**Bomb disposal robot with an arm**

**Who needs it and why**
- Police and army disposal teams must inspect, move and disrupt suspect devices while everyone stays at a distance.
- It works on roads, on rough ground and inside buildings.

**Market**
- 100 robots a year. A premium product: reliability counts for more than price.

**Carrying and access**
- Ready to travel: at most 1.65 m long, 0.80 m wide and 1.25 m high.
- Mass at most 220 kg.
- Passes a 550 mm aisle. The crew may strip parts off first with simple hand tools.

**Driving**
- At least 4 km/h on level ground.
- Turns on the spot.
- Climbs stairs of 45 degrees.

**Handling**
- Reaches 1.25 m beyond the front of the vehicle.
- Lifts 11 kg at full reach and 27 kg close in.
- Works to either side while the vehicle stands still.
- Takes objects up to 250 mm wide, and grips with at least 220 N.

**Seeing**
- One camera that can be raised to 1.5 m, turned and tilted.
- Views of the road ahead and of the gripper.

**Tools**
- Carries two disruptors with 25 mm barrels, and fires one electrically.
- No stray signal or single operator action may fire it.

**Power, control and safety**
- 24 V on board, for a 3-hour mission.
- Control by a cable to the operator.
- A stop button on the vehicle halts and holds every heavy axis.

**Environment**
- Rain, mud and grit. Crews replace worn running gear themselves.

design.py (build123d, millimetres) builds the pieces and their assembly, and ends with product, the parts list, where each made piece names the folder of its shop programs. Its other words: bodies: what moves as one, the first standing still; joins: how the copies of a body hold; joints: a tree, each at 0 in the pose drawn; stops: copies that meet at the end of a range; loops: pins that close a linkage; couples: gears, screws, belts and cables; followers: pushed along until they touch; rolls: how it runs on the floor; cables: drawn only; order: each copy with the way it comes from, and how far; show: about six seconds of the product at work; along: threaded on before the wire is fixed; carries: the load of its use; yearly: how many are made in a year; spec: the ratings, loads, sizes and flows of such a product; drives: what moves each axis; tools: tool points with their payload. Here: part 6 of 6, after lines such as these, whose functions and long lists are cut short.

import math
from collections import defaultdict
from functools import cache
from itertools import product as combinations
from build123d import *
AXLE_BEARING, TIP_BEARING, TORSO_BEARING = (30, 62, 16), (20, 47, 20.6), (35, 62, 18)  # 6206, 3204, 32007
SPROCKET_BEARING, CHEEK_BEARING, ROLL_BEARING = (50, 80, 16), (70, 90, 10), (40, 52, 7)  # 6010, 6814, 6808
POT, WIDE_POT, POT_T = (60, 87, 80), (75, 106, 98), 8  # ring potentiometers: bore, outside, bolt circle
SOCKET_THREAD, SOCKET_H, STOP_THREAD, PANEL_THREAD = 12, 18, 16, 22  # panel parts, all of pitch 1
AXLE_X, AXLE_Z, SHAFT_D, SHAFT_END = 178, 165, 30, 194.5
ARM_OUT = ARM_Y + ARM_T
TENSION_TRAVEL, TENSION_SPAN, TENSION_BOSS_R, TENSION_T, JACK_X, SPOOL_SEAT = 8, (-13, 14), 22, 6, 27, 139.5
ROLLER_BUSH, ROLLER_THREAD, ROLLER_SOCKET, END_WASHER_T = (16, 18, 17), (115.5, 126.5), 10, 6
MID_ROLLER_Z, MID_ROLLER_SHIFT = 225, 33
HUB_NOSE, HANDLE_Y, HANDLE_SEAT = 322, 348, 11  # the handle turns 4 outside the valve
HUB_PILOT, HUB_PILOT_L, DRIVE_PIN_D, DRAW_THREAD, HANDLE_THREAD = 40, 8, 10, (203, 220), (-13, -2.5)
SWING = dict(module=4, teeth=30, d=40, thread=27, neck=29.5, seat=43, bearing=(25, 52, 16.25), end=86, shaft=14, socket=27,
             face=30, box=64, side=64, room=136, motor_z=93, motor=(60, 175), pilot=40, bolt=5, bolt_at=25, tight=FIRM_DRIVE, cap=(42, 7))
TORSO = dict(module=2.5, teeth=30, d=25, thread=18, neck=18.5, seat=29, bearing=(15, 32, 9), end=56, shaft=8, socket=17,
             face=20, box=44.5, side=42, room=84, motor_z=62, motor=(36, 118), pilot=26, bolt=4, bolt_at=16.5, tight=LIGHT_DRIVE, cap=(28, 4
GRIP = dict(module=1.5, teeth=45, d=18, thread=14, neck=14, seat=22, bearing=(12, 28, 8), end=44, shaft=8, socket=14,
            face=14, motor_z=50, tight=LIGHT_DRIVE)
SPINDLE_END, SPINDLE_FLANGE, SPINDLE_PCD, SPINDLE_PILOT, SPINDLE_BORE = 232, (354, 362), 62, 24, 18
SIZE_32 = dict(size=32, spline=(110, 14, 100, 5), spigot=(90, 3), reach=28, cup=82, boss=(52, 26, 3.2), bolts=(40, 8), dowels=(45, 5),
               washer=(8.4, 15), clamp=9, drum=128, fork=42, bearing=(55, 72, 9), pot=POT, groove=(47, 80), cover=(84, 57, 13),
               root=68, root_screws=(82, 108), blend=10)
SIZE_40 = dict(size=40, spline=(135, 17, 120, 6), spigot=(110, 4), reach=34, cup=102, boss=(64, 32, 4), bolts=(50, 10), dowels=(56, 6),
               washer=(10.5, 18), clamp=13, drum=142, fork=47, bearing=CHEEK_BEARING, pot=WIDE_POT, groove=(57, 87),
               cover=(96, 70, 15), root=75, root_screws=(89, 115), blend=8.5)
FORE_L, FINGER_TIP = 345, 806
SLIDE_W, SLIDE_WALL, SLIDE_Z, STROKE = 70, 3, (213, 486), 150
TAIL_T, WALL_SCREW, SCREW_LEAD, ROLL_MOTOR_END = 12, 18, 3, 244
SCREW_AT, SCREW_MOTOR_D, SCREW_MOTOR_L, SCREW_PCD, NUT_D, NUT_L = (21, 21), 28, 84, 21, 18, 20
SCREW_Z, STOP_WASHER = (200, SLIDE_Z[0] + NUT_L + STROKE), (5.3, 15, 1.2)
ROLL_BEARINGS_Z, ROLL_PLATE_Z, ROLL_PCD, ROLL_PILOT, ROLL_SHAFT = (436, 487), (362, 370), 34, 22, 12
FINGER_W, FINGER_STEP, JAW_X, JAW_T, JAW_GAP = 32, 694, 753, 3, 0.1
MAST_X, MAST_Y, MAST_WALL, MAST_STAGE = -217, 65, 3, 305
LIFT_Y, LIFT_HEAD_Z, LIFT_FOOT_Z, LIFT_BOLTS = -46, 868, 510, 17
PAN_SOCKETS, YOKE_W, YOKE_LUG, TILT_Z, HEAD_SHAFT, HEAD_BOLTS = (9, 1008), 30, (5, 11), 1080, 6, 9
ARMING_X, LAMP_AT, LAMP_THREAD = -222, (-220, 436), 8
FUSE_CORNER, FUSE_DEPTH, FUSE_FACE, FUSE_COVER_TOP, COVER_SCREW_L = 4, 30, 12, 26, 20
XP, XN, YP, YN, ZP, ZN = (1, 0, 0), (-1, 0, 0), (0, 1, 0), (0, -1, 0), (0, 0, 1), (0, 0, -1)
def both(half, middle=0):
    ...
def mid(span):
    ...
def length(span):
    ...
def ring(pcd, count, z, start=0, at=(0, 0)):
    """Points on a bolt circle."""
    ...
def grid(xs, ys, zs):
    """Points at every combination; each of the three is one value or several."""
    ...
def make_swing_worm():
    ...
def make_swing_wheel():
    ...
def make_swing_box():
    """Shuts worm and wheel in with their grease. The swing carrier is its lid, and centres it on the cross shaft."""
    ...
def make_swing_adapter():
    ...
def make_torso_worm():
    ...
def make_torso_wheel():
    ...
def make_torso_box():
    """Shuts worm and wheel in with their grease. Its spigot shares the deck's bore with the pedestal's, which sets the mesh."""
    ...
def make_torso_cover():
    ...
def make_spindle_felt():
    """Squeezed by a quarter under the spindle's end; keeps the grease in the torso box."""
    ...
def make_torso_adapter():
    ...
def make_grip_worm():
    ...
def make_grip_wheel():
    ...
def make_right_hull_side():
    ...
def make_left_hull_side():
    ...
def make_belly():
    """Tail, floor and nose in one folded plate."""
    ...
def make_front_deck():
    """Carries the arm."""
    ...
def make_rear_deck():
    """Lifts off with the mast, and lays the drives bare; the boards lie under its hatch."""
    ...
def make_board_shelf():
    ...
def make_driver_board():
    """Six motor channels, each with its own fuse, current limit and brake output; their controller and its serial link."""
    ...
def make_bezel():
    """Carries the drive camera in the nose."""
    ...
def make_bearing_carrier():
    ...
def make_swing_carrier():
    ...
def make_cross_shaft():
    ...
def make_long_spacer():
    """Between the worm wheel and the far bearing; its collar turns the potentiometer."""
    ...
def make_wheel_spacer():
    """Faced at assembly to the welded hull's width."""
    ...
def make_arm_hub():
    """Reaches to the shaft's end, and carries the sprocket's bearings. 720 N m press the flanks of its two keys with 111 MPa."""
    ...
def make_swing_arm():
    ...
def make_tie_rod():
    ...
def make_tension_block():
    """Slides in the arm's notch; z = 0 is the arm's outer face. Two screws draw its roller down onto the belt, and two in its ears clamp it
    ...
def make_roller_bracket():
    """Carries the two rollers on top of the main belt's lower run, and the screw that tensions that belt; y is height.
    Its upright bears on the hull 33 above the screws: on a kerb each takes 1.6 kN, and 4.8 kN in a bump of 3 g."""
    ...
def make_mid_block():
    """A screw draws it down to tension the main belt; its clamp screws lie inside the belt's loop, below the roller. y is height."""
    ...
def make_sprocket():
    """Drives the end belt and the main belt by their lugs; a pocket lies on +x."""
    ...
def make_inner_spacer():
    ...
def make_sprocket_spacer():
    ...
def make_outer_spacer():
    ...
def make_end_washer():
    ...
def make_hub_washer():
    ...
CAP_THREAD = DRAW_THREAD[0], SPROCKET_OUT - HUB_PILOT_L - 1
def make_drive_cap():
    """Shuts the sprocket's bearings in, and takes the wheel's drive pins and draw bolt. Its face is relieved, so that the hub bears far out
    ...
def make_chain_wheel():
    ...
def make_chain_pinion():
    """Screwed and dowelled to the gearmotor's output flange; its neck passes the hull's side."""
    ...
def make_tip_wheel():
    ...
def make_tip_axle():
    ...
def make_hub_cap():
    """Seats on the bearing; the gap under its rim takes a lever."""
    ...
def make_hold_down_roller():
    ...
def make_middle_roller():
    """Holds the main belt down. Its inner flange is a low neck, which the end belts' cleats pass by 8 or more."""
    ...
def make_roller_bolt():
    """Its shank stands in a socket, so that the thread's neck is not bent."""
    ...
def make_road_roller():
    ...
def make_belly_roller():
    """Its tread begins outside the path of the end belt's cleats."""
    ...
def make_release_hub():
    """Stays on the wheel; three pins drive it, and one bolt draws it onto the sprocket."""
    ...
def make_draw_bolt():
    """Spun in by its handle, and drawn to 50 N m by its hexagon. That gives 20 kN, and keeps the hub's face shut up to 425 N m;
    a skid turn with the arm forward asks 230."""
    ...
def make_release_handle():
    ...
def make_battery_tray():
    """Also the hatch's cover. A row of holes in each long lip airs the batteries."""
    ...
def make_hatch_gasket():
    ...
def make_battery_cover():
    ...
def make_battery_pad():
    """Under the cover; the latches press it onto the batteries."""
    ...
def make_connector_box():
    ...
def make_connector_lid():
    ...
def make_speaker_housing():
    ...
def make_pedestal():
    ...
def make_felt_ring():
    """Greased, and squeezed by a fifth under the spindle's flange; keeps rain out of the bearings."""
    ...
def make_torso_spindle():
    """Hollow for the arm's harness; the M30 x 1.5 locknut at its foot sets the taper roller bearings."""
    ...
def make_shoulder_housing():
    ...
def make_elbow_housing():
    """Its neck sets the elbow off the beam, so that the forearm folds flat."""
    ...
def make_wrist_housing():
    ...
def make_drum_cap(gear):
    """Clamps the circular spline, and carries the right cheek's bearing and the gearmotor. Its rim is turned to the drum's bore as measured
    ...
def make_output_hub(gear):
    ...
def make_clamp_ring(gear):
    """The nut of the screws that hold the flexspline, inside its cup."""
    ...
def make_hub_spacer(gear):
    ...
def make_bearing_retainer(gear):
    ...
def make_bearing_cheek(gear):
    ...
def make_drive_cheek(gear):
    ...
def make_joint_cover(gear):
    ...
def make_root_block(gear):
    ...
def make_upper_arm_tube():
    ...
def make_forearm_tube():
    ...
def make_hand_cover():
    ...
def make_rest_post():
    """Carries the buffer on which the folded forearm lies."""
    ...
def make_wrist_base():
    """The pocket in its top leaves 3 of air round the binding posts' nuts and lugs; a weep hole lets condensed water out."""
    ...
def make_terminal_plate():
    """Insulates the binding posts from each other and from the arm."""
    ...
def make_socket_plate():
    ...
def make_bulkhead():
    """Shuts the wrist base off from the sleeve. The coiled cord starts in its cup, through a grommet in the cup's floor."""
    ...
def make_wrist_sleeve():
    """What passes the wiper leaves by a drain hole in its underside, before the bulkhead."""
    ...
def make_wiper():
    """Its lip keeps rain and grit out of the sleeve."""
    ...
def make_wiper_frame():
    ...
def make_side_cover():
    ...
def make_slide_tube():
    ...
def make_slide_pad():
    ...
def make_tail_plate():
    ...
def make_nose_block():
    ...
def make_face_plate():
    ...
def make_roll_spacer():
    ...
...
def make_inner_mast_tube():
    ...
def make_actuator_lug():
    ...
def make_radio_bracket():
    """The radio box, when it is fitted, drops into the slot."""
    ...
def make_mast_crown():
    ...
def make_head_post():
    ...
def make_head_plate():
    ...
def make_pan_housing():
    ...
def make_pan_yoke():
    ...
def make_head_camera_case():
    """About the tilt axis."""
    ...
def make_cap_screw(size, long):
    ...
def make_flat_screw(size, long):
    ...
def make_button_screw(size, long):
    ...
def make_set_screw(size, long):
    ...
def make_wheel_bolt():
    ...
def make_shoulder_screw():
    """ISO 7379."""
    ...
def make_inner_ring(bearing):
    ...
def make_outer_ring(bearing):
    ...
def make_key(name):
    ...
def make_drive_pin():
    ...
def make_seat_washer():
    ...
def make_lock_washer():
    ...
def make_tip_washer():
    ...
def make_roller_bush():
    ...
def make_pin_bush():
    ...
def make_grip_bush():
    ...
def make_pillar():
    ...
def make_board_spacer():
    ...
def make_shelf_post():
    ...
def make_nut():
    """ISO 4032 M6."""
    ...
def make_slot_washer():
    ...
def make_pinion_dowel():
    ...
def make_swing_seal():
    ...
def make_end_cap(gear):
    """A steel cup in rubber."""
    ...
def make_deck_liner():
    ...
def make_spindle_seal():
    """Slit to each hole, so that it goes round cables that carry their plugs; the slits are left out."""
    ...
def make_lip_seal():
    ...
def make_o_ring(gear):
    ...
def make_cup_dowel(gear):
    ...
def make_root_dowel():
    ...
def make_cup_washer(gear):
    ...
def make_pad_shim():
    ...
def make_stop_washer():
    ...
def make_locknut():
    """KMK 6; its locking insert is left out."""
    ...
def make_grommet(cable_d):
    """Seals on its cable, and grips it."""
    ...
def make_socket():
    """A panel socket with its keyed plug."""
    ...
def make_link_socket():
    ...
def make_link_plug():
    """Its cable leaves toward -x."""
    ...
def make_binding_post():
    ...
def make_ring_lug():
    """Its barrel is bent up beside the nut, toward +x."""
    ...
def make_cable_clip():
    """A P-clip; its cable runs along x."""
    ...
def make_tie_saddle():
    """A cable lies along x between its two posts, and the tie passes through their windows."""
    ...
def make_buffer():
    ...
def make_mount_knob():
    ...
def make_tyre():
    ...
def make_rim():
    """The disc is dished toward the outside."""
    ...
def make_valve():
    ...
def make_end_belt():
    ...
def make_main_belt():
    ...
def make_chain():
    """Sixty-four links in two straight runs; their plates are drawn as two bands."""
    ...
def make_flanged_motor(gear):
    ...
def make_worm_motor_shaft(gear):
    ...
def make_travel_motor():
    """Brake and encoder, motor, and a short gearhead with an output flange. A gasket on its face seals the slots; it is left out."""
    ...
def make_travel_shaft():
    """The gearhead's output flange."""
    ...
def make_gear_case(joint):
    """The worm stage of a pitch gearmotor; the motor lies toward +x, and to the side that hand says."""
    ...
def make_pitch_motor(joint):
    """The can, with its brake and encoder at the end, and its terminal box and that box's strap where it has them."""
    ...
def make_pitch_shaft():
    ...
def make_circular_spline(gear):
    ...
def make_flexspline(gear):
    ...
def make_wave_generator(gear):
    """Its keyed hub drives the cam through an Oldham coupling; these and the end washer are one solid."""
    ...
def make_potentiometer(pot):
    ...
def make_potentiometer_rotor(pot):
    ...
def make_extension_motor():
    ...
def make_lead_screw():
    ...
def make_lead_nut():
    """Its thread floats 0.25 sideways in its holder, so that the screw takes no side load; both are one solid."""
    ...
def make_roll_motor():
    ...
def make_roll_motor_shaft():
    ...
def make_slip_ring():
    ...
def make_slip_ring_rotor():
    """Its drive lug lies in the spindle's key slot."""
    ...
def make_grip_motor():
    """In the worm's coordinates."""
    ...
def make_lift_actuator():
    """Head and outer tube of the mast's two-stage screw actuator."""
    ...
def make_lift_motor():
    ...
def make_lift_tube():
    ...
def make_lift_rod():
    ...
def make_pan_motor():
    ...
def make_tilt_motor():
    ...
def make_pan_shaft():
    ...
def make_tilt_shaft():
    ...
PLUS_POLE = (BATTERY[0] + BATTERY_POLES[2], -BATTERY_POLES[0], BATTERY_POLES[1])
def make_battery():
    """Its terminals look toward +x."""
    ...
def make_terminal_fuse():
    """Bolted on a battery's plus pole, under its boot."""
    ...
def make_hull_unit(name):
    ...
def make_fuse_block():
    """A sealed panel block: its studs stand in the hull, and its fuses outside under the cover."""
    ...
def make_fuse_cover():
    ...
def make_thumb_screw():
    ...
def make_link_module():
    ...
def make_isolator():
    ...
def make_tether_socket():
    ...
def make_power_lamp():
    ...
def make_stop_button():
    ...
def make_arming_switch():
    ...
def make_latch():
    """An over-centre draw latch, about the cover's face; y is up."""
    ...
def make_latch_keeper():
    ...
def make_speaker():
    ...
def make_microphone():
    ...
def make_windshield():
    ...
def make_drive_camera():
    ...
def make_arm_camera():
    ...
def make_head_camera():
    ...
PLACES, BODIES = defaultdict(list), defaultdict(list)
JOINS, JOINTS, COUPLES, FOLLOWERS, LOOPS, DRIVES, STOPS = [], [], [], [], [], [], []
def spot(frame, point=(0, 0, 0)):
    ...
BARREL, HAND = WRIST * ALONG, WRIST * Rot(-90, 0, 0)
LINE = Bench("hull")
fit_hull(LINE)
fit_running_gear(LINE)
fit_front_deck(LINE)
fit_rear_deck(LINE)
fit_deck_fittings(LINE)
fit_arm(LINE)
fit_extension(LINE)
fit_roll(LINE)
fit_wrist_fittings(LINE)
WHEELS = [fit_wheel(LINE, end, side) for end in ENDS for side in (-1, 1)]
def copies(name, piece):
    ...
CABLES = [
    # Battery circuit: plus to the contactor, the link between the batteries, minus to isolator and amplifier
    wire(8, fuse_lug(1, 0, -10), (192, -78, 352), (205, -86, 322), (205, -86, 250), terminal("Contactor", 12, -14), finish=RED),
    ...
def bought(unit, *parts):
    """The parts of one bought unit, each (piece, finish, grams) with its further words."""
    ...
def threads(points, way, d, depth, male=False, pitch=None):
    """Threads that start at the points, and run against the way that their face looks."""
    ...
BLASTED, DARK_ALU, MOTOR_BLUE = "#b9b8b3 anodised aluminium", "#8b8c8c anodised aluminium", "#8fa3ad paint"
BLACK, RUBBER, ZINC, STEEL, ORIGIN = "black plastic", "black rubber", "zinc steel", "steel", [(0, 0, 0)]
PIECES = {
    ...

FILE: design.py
    **bought("strain wave gear set CSG-40-160-2A with Oldham coupling", ("Circular spline 40", STEEL, 920),
             ("Wave generator 40", STEEL, 550), ("Flexspline 40", STEEL, 230)),
    **bought("hollow-shaft potentiometer 10k, bore 60", ("Potentiometer", BLACK, 45), ("Potentiometer rotor", "white plastic", 10)),
    **bought("hollow-shaft potentiometer 10k, bore 75", ("Wide potentiometer", BLACK, 60),
             ("Wide potentiometer rotor", "white plastic", 13)),
    **bought("lead screw gear motor 24 V 40 W, Tr12 x 3 with multi-turn absolute encoder, thrust bearing and floating nut",
             ("Lead screw", STEEL, 150, threads([(0, 0, SCREW_Z[1])], ZP, 5, 12)),
             ("Extension motor", "black paint", 280, threads(ring(SCREW_PCD, 4, SCREW_Z[0], 45), ZP, 3, 8)),
             ("Lead nut", "bronze", 33, threads([(0, 0, SLIDE_Z[0])], ZN, NUT_D, TAIL_T, male=True, pitch=1))),
    **bought("planetary gear motor 24 V 40 W 400:1 with brake and encoder", ("Roll motor shaft", STEEL, 30),
             ("Roll motor", "black paint", 780, threads(ring(ROLL_PCD, 4, ROLL_PLATE_Z[0]), ZP, 4, 10))),
    **bought("through-bore slip ring, 4 ways 5 A, bore 20, with drive lug", ("Slip ring", BLACK, 35),
             ("Slip ring rotor", "brass", 20)),
    **bought("planetary gear motor 24 V 40 W 100:1", ("Grip motor", "black paint", 380), ("Grip motor shaft", STEEL, 7)),
    **bought("two-stage lead screw actuator 24 V 30 W, stroke 610, with end switches", ("Lift actuator", "aluminium", 480),
             ("Lift motor", "black paint", 300),
             ("Lift tube", STEEL, 300), ("Lift rod", "blackened steel", 330, threads([(0, 0, LIFT_FOOT_Z)], ZN, 6, 14))),
    **bought("spur gear motor 24 V 3 W 500:1 with absolute encoder on its output",
             ("Pan motor", "black paint", 80, threads(grid(both(HEAD_BOLTS), 0, 0), ZP, 3, 6)), ("Pan shaft", STEEL, 6)),
    **bought("flat gear motor 24 V 2 W 600:1 with absolute encoder on its output",
             ("Tilt motor", BLASTED, 70, threads(grid(both(HEAD_BOLTS), 0, 0), ZP, 3, 6)), ("Tilt shaft", STEEL, 6)),
    **bought("sealed lead-acid battery 12 V 35 Ah, size U1", ("Battery", "#3a3a3c plastic", 11000, threads([PLUS_POLE], XP, 6, 9))),
    **bought("battery terminal fuse 58 V 125 A with insulated bolt hole", ("Terminal fuse", BLACK, 20)),
    **bought("dual brushless motor amplifier 24 V 2 x 60 A with brake outputs and safe stop input (STO, SBC)",
             ("Travel amplifier", "black paint", 450)),
    **bought("contactor 24 V 150 A", ("Contactor", BLACK, 380)),
    **bought("Schottky diode module 100 V 160 A with insulated base", ("Return diode", BLACK, 95)),
    **bought("sealed panel fuse block with cover, two buses: 40 A, 40 A, 5 A and 5 A, 3 A",
             ("Fuse block", BLACK, 160, threads([(0, 0, FUSE_FACE)], ZP, 4, 8)), ("Fuse cover", BLACK, 25)),
    **bought("captive knurled thumb screw M4 x 20",
             ("Thumb screw", "stainless steel", 11, threads(ORIGIN, ZP, 4, COVER_SCREW_L, male=True))),
    **bought("fused DC converter 24 V to 12 V 60 W", ("Converter", "aluminium", 170)),
    **bought("firing module 24 V 3 A, isolated, with arm and fire relays and a shunt", ("Firing module", BLACK, 120)),
    **bought("key switch 24 V 3 A, 16 mm",
             ("Arming switch", "stainless steel", 25, threads(ORIGIN, ZP, STOP_THREAD, 8, male=True, pitch=1))),
    **bought("tether link module 12 V 6 W with controller, video switch and audio", ("Link module", BLACK, 70)),
    **bought("battery isolator switch 24 V 150 A",
             ("Isolator", "brass", 120, threads(ORIGIN, ZP, PANEL_THREAD, 8, male=True, pitch=1))),
    **bought("tether socket, keyed, 8 ways",
             ("Tether socket", "black paint", 45, threads(ORIGIN, ZP, PANEL_THREAD, 8, male=True, pitch=1))),
    **bought("emergency stop switch 24 V 3 A with two break contacts, 16 mm",
             ("Stop button", "#c8242b plastic", 18, threads(ORIGIN, ZP, STOP_THREAD, 8, male=True, pitch=1))),
    **bought("sealed indicator lamp 12 V 0.2 W, M8", ("Power lamp", "#5c8a4a plastic", 5, threads(ORIGIN, ZP, LAMP_THREAD, 8, male=True))),
    **bought("over-centre draw latch with keeper", ("Latch", "stainless steel", 45), ("Latch keeper", "stainless steel", 7)),
    **bought("sealed speaker 8 ohm 3 W", ("Speaker", BLACK, 60)),
    **bought("microphone 12 V on a foot, with windshield", ("Microphone", "black paint", 50),
             ("Windshield", "#9a5530 plastic", 3)),
    **bought("drive camera 12 V 3 W with lamps", ("Drive camera", "black paint", 60)),
    **bought("sealed bullet camera 12 V 3 W", ("Arm camera", MOTOR_BLUE, 220)),
    **bought("miniature camera 12 V 1 W", ("Head camera", "black paint", 20)),
}
PIECES["Torso spindle"] |= threads([(0, 0, SPINDLE_END)], ZN, SHAFT_D, 10, male=True, pitch=1.5)
PIECES["Roller bolt"] |= threads([(0, 0, ROLLER_THREAD[0])], ZN, 10, length(ROLLER_THREAD), male=True)
PIECES["Tension block"] |= threads([(0, 0, SPOOL_SEAT - ROLLER_SOCKET - ARM_OUT)], ZP, 10, 16)
PIECES["Mid block"] |= threads([(0, MID_ROLLER_Z, SPOOL_SEAT - ROLLER_SOCKET + MID_ROLLER_SHIFT)], ZP, 10, 18)
PIECES["Drive cap"] |= threads([(0, 0, CAP_THREAD[1])], ZP, 12, length(CAP_THREAD))
PIECES["Release handle"] |= threads([(0, 0, HANDLE_THREAD[0])], ZN, 8, length(HANDLE_THREAD), male=True)
PIECES["Draw bolt"]["threads"] = (threads([(0, 0, DRAW_THREAD[0])], ZN, 12, length(DRAW_THREAD), male=True)["threads"]
                                  + threads([(HANDLE_SEAT, 0, HANDLE_Y)], XP, 8, 15)["threads"])

if __name__ == "__main__":
    assembly = Compound(children=[
        *copies("Belly", make_belly()),  # Belly
        *copies("Right hull side", make_right_hull_side()),  # Right hull side
        *copies("Left hull side", make_left_hull_side()),  # Left hull side
        *copies("Bezel", make_bezel()),  # Bezel
        *copies("Chain pinion", make_chain_pinion()),  # Chain pinion
        *copies("Bearing carrier", make_bearing_carrier()),  # Bearing carrier
        *copies("Long spacer", make_long_spacer()),  # Long spacer
        *copies("Swing box", make_swing_box()),  # Swing box
        *copies("Swing worm", make_swing_worm()),  # Swing worm
        *copies("Swing adapter", make_swing_adapter()),  # Swing adapter
        *copies("Swing carrier", make_swing_carrier()),  # Swing carrier
        *copies("Inner spacer", make_inner_spacer()),  # Inner spacer
        *copies("Cross shaft", make_cross_shaft()),  # Cross shaft
        *copies("Wheel spacer", make_wheel_spacer()),  # Wheel spacer
        *copies("Roller bracket", make_roller_bracket()),  # Roller bracket
        *copies("Mid block", make_mid_block()),  # Mid block
        *copies("Board shelf", make_board_shelf()),  # Board shelf
        *copies("Driver board", make_driver_board()),  # Driver board
        *copies("Swing arm", make_swing_arm()),  # Swing arm
        *copies("Arm hub", make_arm_hub()),  # Arm hub
        *copies("Tip axle", make_tip_axle()),  # Tip axle
        *copies("End washer", make_end_washer()),  # End washer
        *copies("Tie rod", make_tie_rod()),  # Tie rod
        *copies("Sprocket", make_sprocket()),  # Sprocket
        *copies("Outer spacer", make_outer_spacer()),  # Outer spacer
        *copies("Sprocket spacer", make_sprocket_spacer()),  # Sprocket spacer
        *copies("Hub washer", make_hub_washer()),  # Hub washer
        *copies("Drive cap", make_drive_cap()),  # Drive cap
        *copies("Tip wheel", make_tip_wheel()),  # Tip wheel
        *copies("Hub cap", make_hub_cap()),  # Hub cap
        *copies("Road roller", make_road_roller()),  # Road roller
        *copies("Tension block", make_tension_block()),  # Tension block
        *copies("Hold down roller", make_hold_down_roller()),  # Hold down roller
        *copies("Roller bolt", make_roller_bolt()),  # Roller bolt
        *copies("Chain wheel", make_chain_wheel()),  # Chain wheel
        *copies("Belly roller", make_belly_roller()),  # Belly roller
        *copies("Middle roller", make_middle_roller()),  # Middle roller
        *copies("Front deck", make_front_deck()),  # Front deck
        *copies("Pedestal", make_pedestal()),  # Pedestal
        *copies("Felt ring", make_felt_ring()),  # Felt ring
        *copies("Torso spindle", make_torso_spindle()),  # Torso spindle
        *copies("Shoulder housing", make_shoulder_housing()),  # Shoulder housing
        *copies("Torso box", make_torso_box()),  # Torso box
        *copies("Torso worm", make_torso_worm()),  # Torso worm
        *copies("Torso cover", make_torso_cover()),  # Torso cover
        *copies("Spindle felt", make_spindle_felt()),  # Spindle felt
        *copies("Torso adapter", make_torso_adapter()),  # Torso adapter
        *copies("Rear deck", make_rear_deck()),  # Rear deck
        *copies("Inner mast tube", make_inner_mast_tube()),  # Inner mast tube
        *copies("Slide pad", make_slide_pad()),  # Slide pad
        *copies("Middle mast tube", make_middle_mast_tube()),  # Middle mast tube
        *copies("Outer mast tube", make_outer_mast_tube()),  # Outer mast tube
        *copies("Actuator lug", make_actuator_lug()),  # Actuator lug
        *copies("Radio bracket", make_radio_bracket()),  # Radio bracket
        *copies("Mast foot", make_mast_foot()),  # Mast foot
        *copies("Pan housing", make_pan_housing()),  # Pan housing
        *copies("Mast crown", make_mast_crown()),  # Mast crown
        *copies("Head post", make_head_post()),  # Head post
        *copies("Head plate", make_head_plate()),  # Head plate
        *copies("Pan yoke", make_pan_yoke()),  # Pan yoke
        *copies("Head camera case", make_head_camera_case()),  # Head camera case
        *copies("Connector box", make_connector_box()),  # Connector box
        *copies("Connector lid", make_connector_lid()),  # Connector lid
        *copies("Speaker housing", make_speaker_housing()),  # Speaker housing
        *copies("Hatch gasket", make_hatch_gasket()),  # Hatch gasket
        *copies("Battery tray", make_battery_tray()),  # Battery tray
        *copies("Battery cover", make_battery_cover()),  # Battery cover
        *copies("Battery pad", make_battery_pad()),  # Battery pad
        *copies("Root block 40", make_root_block(SIZE_40)),  # Root block 40
        *copies("Upper arm tube", make_upper_arm_tube()),  # Upper arm tube
        *copies("Elbow housing", make_elbow_housing()),  # Elbow housing
        *copies("Rest post", make_rest_post()),  # Rest post
        *copies("Hand cover", make_hand_cover()),  # Hand cover
        *copies("Bearing retainer 40", make_bearing_retainer(SIZE_40)),  # Bearing retainer 40
        *copies("Output hub 40", make_output_hub(SIZE_40)),  # Output hub 40
        *copies("Clamp ring 40", make_clamp_ring(SIZE_40)),  # Clamp ring 40
        *copies("Hub spacer 40", make_hub_spacer(SIZE_40)),  # Hub spacer 40
        *copies("Drive cheek 40", make_drive_cheek(SIZE_40)),  # Drive cheek 40
        *copies("Drum cap 40", make_drum_cap(SIZE_40)),  # Drum cap 40
        *copies("Bearing cheek 40", make_bearing_cheek(SIZE_40)),  # Bearing cheek 40
        *copies("Joint cover 40", make_joint_cover(SIZE_40)),  # Joint cover 40
        *copies("Root block 32", make_root_block(SIZE_32)),  # Root block 32
        *copies("Forearm tube", make_forearm_tube()),  # Forearm tube
        *copies("Wrist housing", make_wrist_housing()),  # Wrist housing
        *copies("Bearing retainer 32", make_bearing_retainer(SIZE_32)),  # Bearing retainer 32
        *copies("Output hub 32", make_output_hub(SIZE_32)),  # Output hub 32
        *copies("Clamp ring 32", make_clamp_ring(SIZE_32)),  # Clamp ring 32
        *copies("Hub spacer 32", make_hub_spacer(SIZE_32)),  # Hub spacer 32
        *copies("Drive cheek 32", make_drive_cheek(SIZE_32)),  # Drive cheek 32
        *copies("Drum cap 32", make_drum_cap(SIZE_32)),  # Drum cap 32
        *copies("Bearing cheek 32", make_bearing_cheek(SIZE_32)),  # Bearing cheek 32
        *copies("Joint cover 32", make_joint_cover(SIZE_32)),  # Joint cover 32
        *copies("Wrist base", make_wrist_base()),  # Wrist base
        *copies("Socket plate", make_socket_plate()),  # Socket plate
        *copies("Terminal plate", make_terminal_plate()),  # Terminal plate
        *copies("Bulkhead", make_bulkhead()),  # Bulkhead
        *copies("Tail plate", make_tail_plate()),  # Tail plate
        *copies("Slide tube", make_slide_tube()),  # Slide tube
        *copies("Wrist sleeve", make_wrist_sleeve()),  # Wrist sleeve
        *copies("Wiper", make_wiper()),  # Wiper
        *copies("Wiper frame", make_wiper_frame()),  # Wiper frame
        *copies("Nose block", make_nose_block()),  # Nose block
        *copies("Roll spacer", make_roll_spacer()),  # Roll spacer
        *copies("Face plate", make_face_plate()),  # Face plate
        *copies("Gripper case", make_gripper_case()),  # Gripper case
        *copies("Grip shaft", make_grip_shaft()),  # Grip shaft
        *copies("Grip worm", make_grip_worm()),  # Grip worm
        *copies("Thrust ring", make_thrust_ring()),  # Thrust ring
        *copies("Gripper front", make_gripper_front()),  # Gripper front
        *copies("Gripper lid", make_gripper_lid()),  # Gripper lid
        *copies("Roll spindle", make_roll_spindle()),  # Roll spindle
        *copies("Finger", make_finger()),  # Finger
        *copies("Jaw pad", make_jaw_pad()),  # Jaw pad
        *copies("Link pin", make_link_pin()),  # Link pin
        *copies("Drive link", make_drive_link()),  # Drive link
        *copies("Idle link", make_idle_link()),  # Idle link
        *copies("Spindle collar", make_spindle_collar()),  # Spindle collar
        *copies("Roll motor plate", make_roll_motor_plate()),  # Roll motor plate
        *copies("Side cover", make_side_cover()),  # Side cover
        *copies("Top box", make_top_box()),  # Top box
        *copies("Camera block", make_camera_block()),  # Camera block
        *copies("Tool mount", make_tool_mount()),  # Tool mount
        *copies("Tool clamp", make_tool_clamp()),  # Tool clamp
        *copies("Release hub", make_release_hub()),  # Release hub
        *copies("Draw bolt", make_draw_bolt()),  # Draw bolt
        *copies("Release handle", make_release_handle()),  # Release handle
        *copies("Travel amplifier", make_hull_unit("Travel amplifier")),  # Travel amplifier
        *copies("Contactor", make_hull_unit("Contactor")),  # Contactor
        *copies("Return diode", make_hull_unit("Return diode")),  # Return diode
        *copies("Fuse block", make_fuse_block()),  # Fuse block
        *copies("Fuse cover", make_fuse_cover()),  # Fuse cover
        *copies("Thumb screw", make_thumb_screw()),  # Thumb screw
        *copies("Converter", make_hull_unit("Converter")),  # Converter
        *copies("Firing module", make_hull_unit("Firing module")),  # Firing module
        *copies("Drive camera", make_drive_camera()),  # Drive camera
        *copies("Travel motor", make_travel_motor()),  # Travel motor
        *copies("Travel shaft", make_travel_shaft()),  # Travel shaft
        *copies("Slot washer", make_slot_washer()),  # Slot washer
        *copies("Pinion dowel", make_pinion_dowel()),  # Pinion dowel
        *copies("Potentiometer", make_potentiometer(POT)),  # Potentiometer
        *copies("Potentiometer rotor", make_potentiometer_rotor(POT)),  # Potentiometer rotor
        *copies("Swing worm bearing inner ring", make_inner_ring(SWING["bearing"])),  # Swing worm bearing inner ring
        *copies("Swing worm bearing outer ring", make_outer_ring(SWING["bearing"])),  # Swing worm bearing outer ring
        *copies("Swing wheel", make_swing_wheel()),  # Swing wheel
        *copies("Swing seal", make_swing_seal()),  # Swing seal
        *copies("Swing cap", make_end_cap(SWING)),  # Swing cap
        *copies("Swing motor", make_flanged_motor(SWING)),  # Swing motor
        *copies("Swing motor shaft", make_worm_motor_shaft(SWING)),  # Swing motor shaft
        *copies("Swing key", make_key("Swing key")),  # Swing key
        *copies("Axle bearing inner ring", make_inner_ring(AXLE_BEARING)),  # Axle bearing inner ring
        *copies("Axle bearing outer ring", make_outer_ring(AXLE_BEARING)),  # Axle bearing outer ring
        *copies("Sprocket bearing inner ring", make_inner_ring(SPROCKET_BEARING)),  # Sprocket bearing inner ring
        *copies("Sprocket bearing outer ring", make_outer_ring(SPROCKET_BEARING)),  # Sprocket bearing outer ring
        *copies("Hub key", make_key("Hub key")),  # Hub key
        *copies("Torso key", make_key("Torso key")),  # Torso key
        *copies("Lip seal", make_lip_seal()),  # Lip seal
        *copies("Shelf post", make_shelf_post()),  # Shelf post
        *copies("Board spacer", make_board_spacer()),  # Board spacer
        *copies("Tip bearing inner ring", make_inner_ring(TIP_BEARING)),  # Tip bearing inner ring
        *copies("Tip bearing outer ring", make_outer_ring(TIP_BEARING)),  # Tip bearing outer ring
        *copies("Tip washer", make_tip_washer()),  # Tip washer
        *copies("Roller bush", make_roller_bush()),  # Roller bush
        *copies("Shoulder screw", make_shoulder_screw()),  # Shoulder screw
        *copies("Seat washer", make_seat_washer()),  # Seat washer
        *copies("End belt", make_end_belt()),  # End belt
        *copies("Chain", make_chain()),  # Chain
        *copies("Main belt", make_main_belt()),  # Main belt
        *copies("Grommet 8", make_grommet(8)),  # Grommet 8
        *copies("Grommet 3", make_grommet(3)),  # Grommet 3
        *copies("Torso bearing inner ring", make_inner_ring(TORSO_BEARING)),  # Torso bearing inner ring
        *copies("Torso bearing outer ring", make_outer_ring(TORSO_BEARING)),  # Torso bearing outer ring
        *copies("Spindle seal", make_spindle_seal()),  # Spindle seal
        *copies("Torso cap", make_end_cap(TORSO)),  # Torso cap
        *copies("Torso worm bearing inner ring", make_inner_ring(TORSO["bearing"])),  # Torso worm bearing inner ring
        *copies("Torso worm bearing outer ring", make_outer_ring(TORSO["bearing"])),  # Torso worm bearing outer ring
        *copies("Torso wheel", make_torso_wheel()),  # Torso wheel
        *copies("Locknut", make_locknut()),  # Locknut
        *copies("Torso motor", make_flanged_motor(TORSO)),  # Torso motor
        *copies("Torso motor shaft", make_worm_motor_shaft(TORSO)),  # Torso motor shaft
        *copies("Pad shim", make_pad_shim()),  # Pad shim
        *copies("Grommet 4", make_grommet(4)),  # Grommet 4
        *copies("Grommet 7", make_grommet(7)),  # Grommet 7
        *copies("Pan motor", make_pan_motor()),  # Pan motor
        *copies("Pan shaft", make_pan_shaft()),  # Pan shaft
        *copies("Socket", make_socket()),  # Socket
        *copies("Lift actuator", make_lift_actuator()),  # Lift actuator
        *copies("Lift motor", make_lift_motor()),  # Lift motor
        *copies("Lift tube", make_lift_tube()),  # Lift tube
        *copies("Lift rod", make_lift_rod()),  # Lift rod
        *copies("Tilt motor", make_tilt_motor()),  # Tilt motor
        *copies("Tilt shaft", make_tilt_shaft()),  # Tilt shaft
        *copies("Head camera", make_head_camera()),  # Head camera
        *copies("Deck liner", make_deck_liner()),  # Deck liner
        *copies("Link module", make_link_module()),  # Link module
        *copies("Stop button", make_stop_button()),  # Stop button
        *copies("Arming switch", make_arming_switch()),  # Arming switch
        *copies("Tether socket", make_tether_socket()),  # Tether socket
        *copies("Isolator", make_isolator()),  # Isolator
        *copies("Power lamp", make_power_lamp()),  # Power lamp
        *copies("Speaker", make_speaker()),  # Speaker
        *copies("Microphone", make_microphone()),  # Microphone
        *copies("Windshield", make_windshield()),  # Windshield
        *copies("Battery", make_battery()),  # Battery
        *copies("Terminal fuse", make_terminal_fuse()),  # Terminal fuse
        *copies("Latch", make_latch()),  # Latch
        *copies("Latch keeper", make_latch_keeper()),  # Latch keeper
        *copies("Buffer", make_buffer()),  # Buffer
        *copies("Grommet 9", make_grommet(9)),  # Grommet 9
        *copies("Grommet 6", make_grommet(6)),  # Grommet 6
        *copies("Cheek bearing inner ring", make_inner_ring(CHEEK_BEARING)),  # Cheek bearing inner ring
        *copies("Cheek bearing outer ring", make_outer_ring(CHEEK_BEARING)),  # Cheek bearing outer ring
        *copies("Wide potentiometer", make_potentiometer(WIDE_POT)),  # Wide potentiometer
        *copies("Wide potentiometer rotor", make_potentiometer_rotor(WIDE_POT)),  # Wide potentiometer rotor
        *copies("Circular spline 40", make_circular_spline(SIZE_40)),  # Circular spline 40
        *copies("Flexspline 40", make_flexspline(SIZE_40)),  # Flexspline 40
        *copies("Cup dowel 40", make_cup_dowel(SIZE_40)),  # Cup dowel 40
        *copies("Root dowel", make_root_dowel()),  # Root dowel
        *copies("Cup washer 40", make_cup_washer(SIZE_40)),  # Cup washer 40
        *copies("Wave generator 40", make_wave_generator(SIZE_40)),  # Wave generator 40
        *copies("O ring 40", make_o_ring(SIZE_40)),  # O ring 40
        *copies("Shoulder gear case", make_gear_case("shoulder")),  # Shoulder gear case
        *copies("Shoulder motor", make_pitch_motor("shoulder")),  # Shoulder motor
        *copies("Shoulder motor shaft", make_pitch_shaft()),  # Shoulder motor shaft
        *copies("Hub bearing inner ring", make_inner_ring(SIZE_32["bearing"])),  # Hub bearing inner ring
        *copies("Hub bearing outer ring", make_outer_ring(SIZE_32["bearing"])),  # Hub bearing outer ring
        *copies("Circular spline 32", make_circular_spline(SIZE_32)),  # Circular spline 32
        *copies("Flexspline 32", make_flexspline(SIZE_32)),  # Flexspline 32
        *copies("Cup dowel 32", make_cup_dowel(SIZE_32)),  # Cup dowel 32
        *copies("Cup washer 32", make_cup_washer(SIZE_32)),  # Cup washer 32
        *copies("Wave generator 32", make_wave_generator(SIZE_32)),  # Wave generator 32
        *copies("O ring 32", make_o_ring(SIZE_32)),  # O ring 32
        *copies("Elbow gear case", make_gear_case("elbow")),  # Elbow gear case
        *copies("Elbow motor", make_pitch_motor("elbow")),  # Elbow motor
        *copies("Elbow motor shaft", make_pitch_shaft()),  # Elbow motor shaft
        *copies("Wrist gear case", make_gear_case("wrist")),  # Wrist gear case
        *copies("Wrist motor", make_pitch_motor("wrist")),  # Wrist motor
        *copies("Wrist motor shaft", make_pitch_shaft()),  # Wrist motor shaft
        *copies("Link socket", make_link_socket()),  # Link socket
        *copies("Link plug", make_link_plug()),  # Link plug
        *copies("Binding post", make_binding_post()),  # Binding post
        *copies("Ring lug", make_ring_lug()),  # Ring lug
        *copies("Nut M6", make_nut()),  # Nut M6
        *copies("Cable clip", make_cable_clip()),  # Cable clip
        *copies("Tie saddle", make_tie_saddle()),  # Tie saddle
        *copies("Extension motor", make_extension_motor()),  # Extension motor
        *copies("Lead screw", make_lead_screw()),  # Lead screw
        *copies("Lead nut", make_lead_nut()),  # Lead nut
        *copies("Stop washer", make_stop_washer()),  # Stop washer
        *copies("Roll bearing inner ring", make_inner_ring(ROLL_BEARING)),  # Roll bearing inner ring
        *copies("Roll bearing outer ring", make_outer_ring(ROLL_BEARING)),  # Roll bearing outer ring
        *copies("Grip bush", make_grip_bush()),  # Grip bush
        *copies("Pin bush", make_pin_bush()),  # Pin bush
        *copies("Grip worm bearing inner ring", make_inner_ring(GRIP["bearing"])),  # Grip worm bearing inner ring
        *copies("Grip worm bearing outer ring", make_outer_ring(GRIP["bearing"])),  # Grip worm bearing outer ring
        *copies("Grip key", make_key("Grip key")),  # Grip key
        *copies("Grip wheel", make_grip_wheel()),  # Grip wheel
        *copies("Grip motor", make_grip_motor()),  # Grip motor
        *copies("Grip motor shaft", make_worm_motor_shaft(GRIP)),  # Grip motor shaft
        *copies("Roll motor", make_roll_motor()),  # Roll motor
        *copies("Roll motor shaft", make_roll_motor_shaft()),  # Roll motor shaft
        *copies("Slip ring", make_slip_ring()),  # Slip ring
        *copies("Slip ring rotor", make_slip_ring_rotor()),  # Slip ring rotor
        *copies("Pillar", make_pillar()),  # Pillar
        *copies("Arm camera", make_arm_camera()),  # Arm camera
        *copies("Mount knob", make_mount_knob()),  # Mount knob
        *copies("Drive pin", make_drive_pin()),  # Drive pin
        *copies("Tyre", make_tyre()),  # Tyre
        *copies("Rim", make_rim()),  # Rim
        *copies("Valve", make_valve()),  # Valve
        *copies("Wheel bolt", make_wheel_bolt()),  # Wheel bolt
        *copies("Lock washer", make_lock_washer()),  # Lock washer
        *copies("Button screw M3x6", make_button_screw(3, 6)),  # Button screw M3x6
        *copies("Button screw M3x8", make_button_screw(3, 8)),  # Button screw M3x8
        *copies("Button screw M3x10", make_button_screw(3, 10)),  # Button screw M3x10
        *copies("Button screw M4x10", make_button_screw(4, 10)),  # Button screw M4x10
        *copies("Button screw M5x10", make_button_screw(5, 10)),  # Button screw M5x10
        *copies("Button screw M6x8", make_button_screw(6, 8)),  # Button screw M6x8
        *copies("Button screw M6x16", make_button_screw(6, 16)),  # Button screw M6x16
        *copies("Cap screw M3x10", make_cap_screw(3, 10)),  # Cap screw M3x10
        *copies("Cap screw M3x12", make_cap_screw(3, 12)),  # Cap screw M3x12
        *copies("Cap screw M3x16", make_cap_screw(3, 16)),  # Cap screw M3x16
        *copies("Cap screw M3x20", make_cap_screw(3, 20)),  # Cap screw M3x20
        *copies("Cap screw M4x10", make_cap_screw(4, 10)),  # Cap screw M4x10
        *copies("Cap screw M4x30", make_cap_screw(4, 30)),  # Cap screw M4x30
        *copies("Cap screw M4x35", make_cap_screw(4, 35)),  # Cap screw M4x35
        *copies("Cap screw M4x45", make_cap_screw(4, 45)),  # Cap screw M4x45
        *copies("Cap screw M4x50", make_cap_screw(4, 50)),  # Cap screw M4x50
        *copies("Cap screw M4x70", make_cap_screw(4, 70)),  # Cap screw M4x70
        *copies("Cap screw M5x12", make_cap_screw(5, 12)),  # Cap screw M5x12
        *copies("Cap screw M5x16", make_cap_screw(5, 16)),  # Cap screw M5x16
        *copies("Cap screw M5x20", make_cap_screw(5, 20)),  # Cap screw M5x20
        *copies("Cap screw M5x25", make_cap_screw(5, 25)),  # Cap screw M5x25
        *copies("Cap screw M5x30", make_cap_screw(5, 30)),  # Cap screw M5x30
        *copies("Cap screw M5x40", make_cap_screw(5, 40)),  # Cap screw M5x40
        *copies("Cap screw M5x45", make_cap_screw(5, 45)),  # Cap screw M5x45
        *copies("Cap screw M5x50", make_cap_screw(5, 50)),  # Cap screw M5x50
        *copies("Cap screw M5x55", make_cap_screw(5, 55)),  # Cap screw M5x55
        *copies("Cap screw M6x10", make_cap_screw(6, 10)),  # Cap screw M6x10
        *copies("Cap screw M6x12", make_cap_screw(6, 12)),  # Cap screw M6x12
        *copies("Cap screw M6x16", make_cap_screw(6, 16)),  # Cap screw M6x16
        *copies("Cap screw M6x20", make_cap_screw(6, 20)),  # Cap screw M6x20
        *copies("Cap screw M6x25", make_cap_screw(6, 25)),  # Cap screw M6x25
        *copies("Cap screw M6x35", make_cap_screw(6, 35)),  # Cap screw M6x35
        *copies("Cap screw M6x60", make_cap_screw(6, 60)),  # Cap screw M6x60
        *copies("Cap screw M6x70", make_cap_screw(6, 70)),  # Cap screw M6x70
        *copies("Cap screw M8x16", make_cap_screw(8, 16)),  # Cap screw M8x16
        *copies("Cap screw M8x25", make_cap_screw(8, 25)),  # Cap screw M8x25
        *copies("Cap screw M8x35", make_cap_screw(8, 35)),  # Cap screw M8x35
        *copies("Cap screw M8x55", make_cap_screw(8, 55)),  # Cap screw M8x55
        *copies("Cap screw M10x30", make_cap_screw(10, 30)),  # Cap screw M10x30
        *copies("Cap screw M10x50", make_cap_screw(10, 50)),  # Cap screw M10x50
        *copies("Cap screw M10x60", make_cap_screw(10, 60)),  # Cap screw M10x60
        *copies("Flat screw M3x8", make_flat_screw(3, 8)),  # Flat screw M3x8
        *copies("Flat screw M3x10", make_flat_screw(3, 10)),  # Flat screw M3x10
        *copies("Flat screw M3x12", make_flat_screw(3, 12)),  # Flat screw M3x12
        *copies("Flat screw M3x16", make_flat_screw(3, 16)),  # Flat screw M3x16
        *copies("Flat screw M4x8", make_flat_screw(4, 8)),  # Flat screw M4x8
        *copies("Flat screw M4x10", make_flat_screw(4, 10)),  # Flat screw M4x10
        *copies("Flat screw M4x12", make_flat_screw(4, 12)),  # Flat screw M4x12
        *copies("Flat screw M4x16", make_flat_screw(4, 16)),  # Flat screw M4x16
        *copies("Flat screw M4x25", make_flat_screw(4, 25)),  # Flat screw M4x25
        *copies("Flat screw M5x12", make_flat_screw(5, 12)),  # Flat screw M5x12
        *copies("Flat screw M5x16", make_flat_screw(5, 16)),  # Flat screw M5x16
        *copies("Flat screw M6x12", make_flat_screw(6, 12)),  # Flat screw M6x12
        *copies("Flat screw M6x25", make_flat_screw(6, 25)),  # Flat screw M6x25
        *copies("Flat screw M6x30", make_flat_screw(6, 30)),  # Flat screw M6x30

        *copies("Flat screw M8x20", make_flat_screw(8, 20)),  # Flat screw M8x20
        *copies("Flat screw M8x25", make_flat_screw(8, 25)),  # Flat screw M8x25
        *copies("Set screw M3x8", make_set_screw(3, 8)),  # Set screw M3x8
        *copies("Set screw M5x6", make_set_screw(5, 6)),  # Set screw M5x6
        *copies("Set screw M5x8", make_set_screw(5, 8)),  # Set screw M5x8
        *copies("Set screw M8x12", make_set_screw(8, 12)),  # Set screw M8x12
    ])

product = {
    "name": "Bomb disposal robot",
    "yearly": 100,
    "pieces": PIECES,
    "bodies": BODIES,
    "joins": JOINS,
    "joints": JOINTS,
    "couples": COUPLES,
    "followers": FOLLOWERS,
    "loops": LOOPS,
    "stops": STOPS,
    "drives": DRIVES,
    "tools": [{"on": "Gripper case-1", "at": spot(HAND, (mid((JAW_X, FINGER_TIP)), 0, 0)), "payload_kg": 11}],
    "carries": [{"on": ["Finger-1", "Finger-2"], "newtons": 265}],
    "rolls": {"along": [1, 0, 0], "wheels": WHEELS},
    "cables": CABLES,
    "order": LINE.steps,
    "show": [
        {"move": {"roll": 400, "front swing": 45, "rear swing": 45, "mast": 2 * MAST_STAGE, "pan": 50}, "seconds": 1.5},
        {"move": {"front swing": 0, "rear swing": 0, "torso": -20, "shoulder": -75, "elbow": 15, "wrist": 55, "grip": 70,
                  "pan": -15, "tilt": -35}, "seconds": 1.5},
        {"move": {"extension": 120}, "seconds": 0.7},
        {"move": {"grip": 15}, "seconds": 0.6},
        {"move": {"shoulder": -40, "elbow": 35, "wrist": 55, "extension": 0, "torso": 45, "wrist roll": 180, "pan": 35,
                  "tilt": 0}, "seconds": 1.7},
    ],
    "spec": {"grams": 220000, "volts": 24, "run_hours": 3},
}
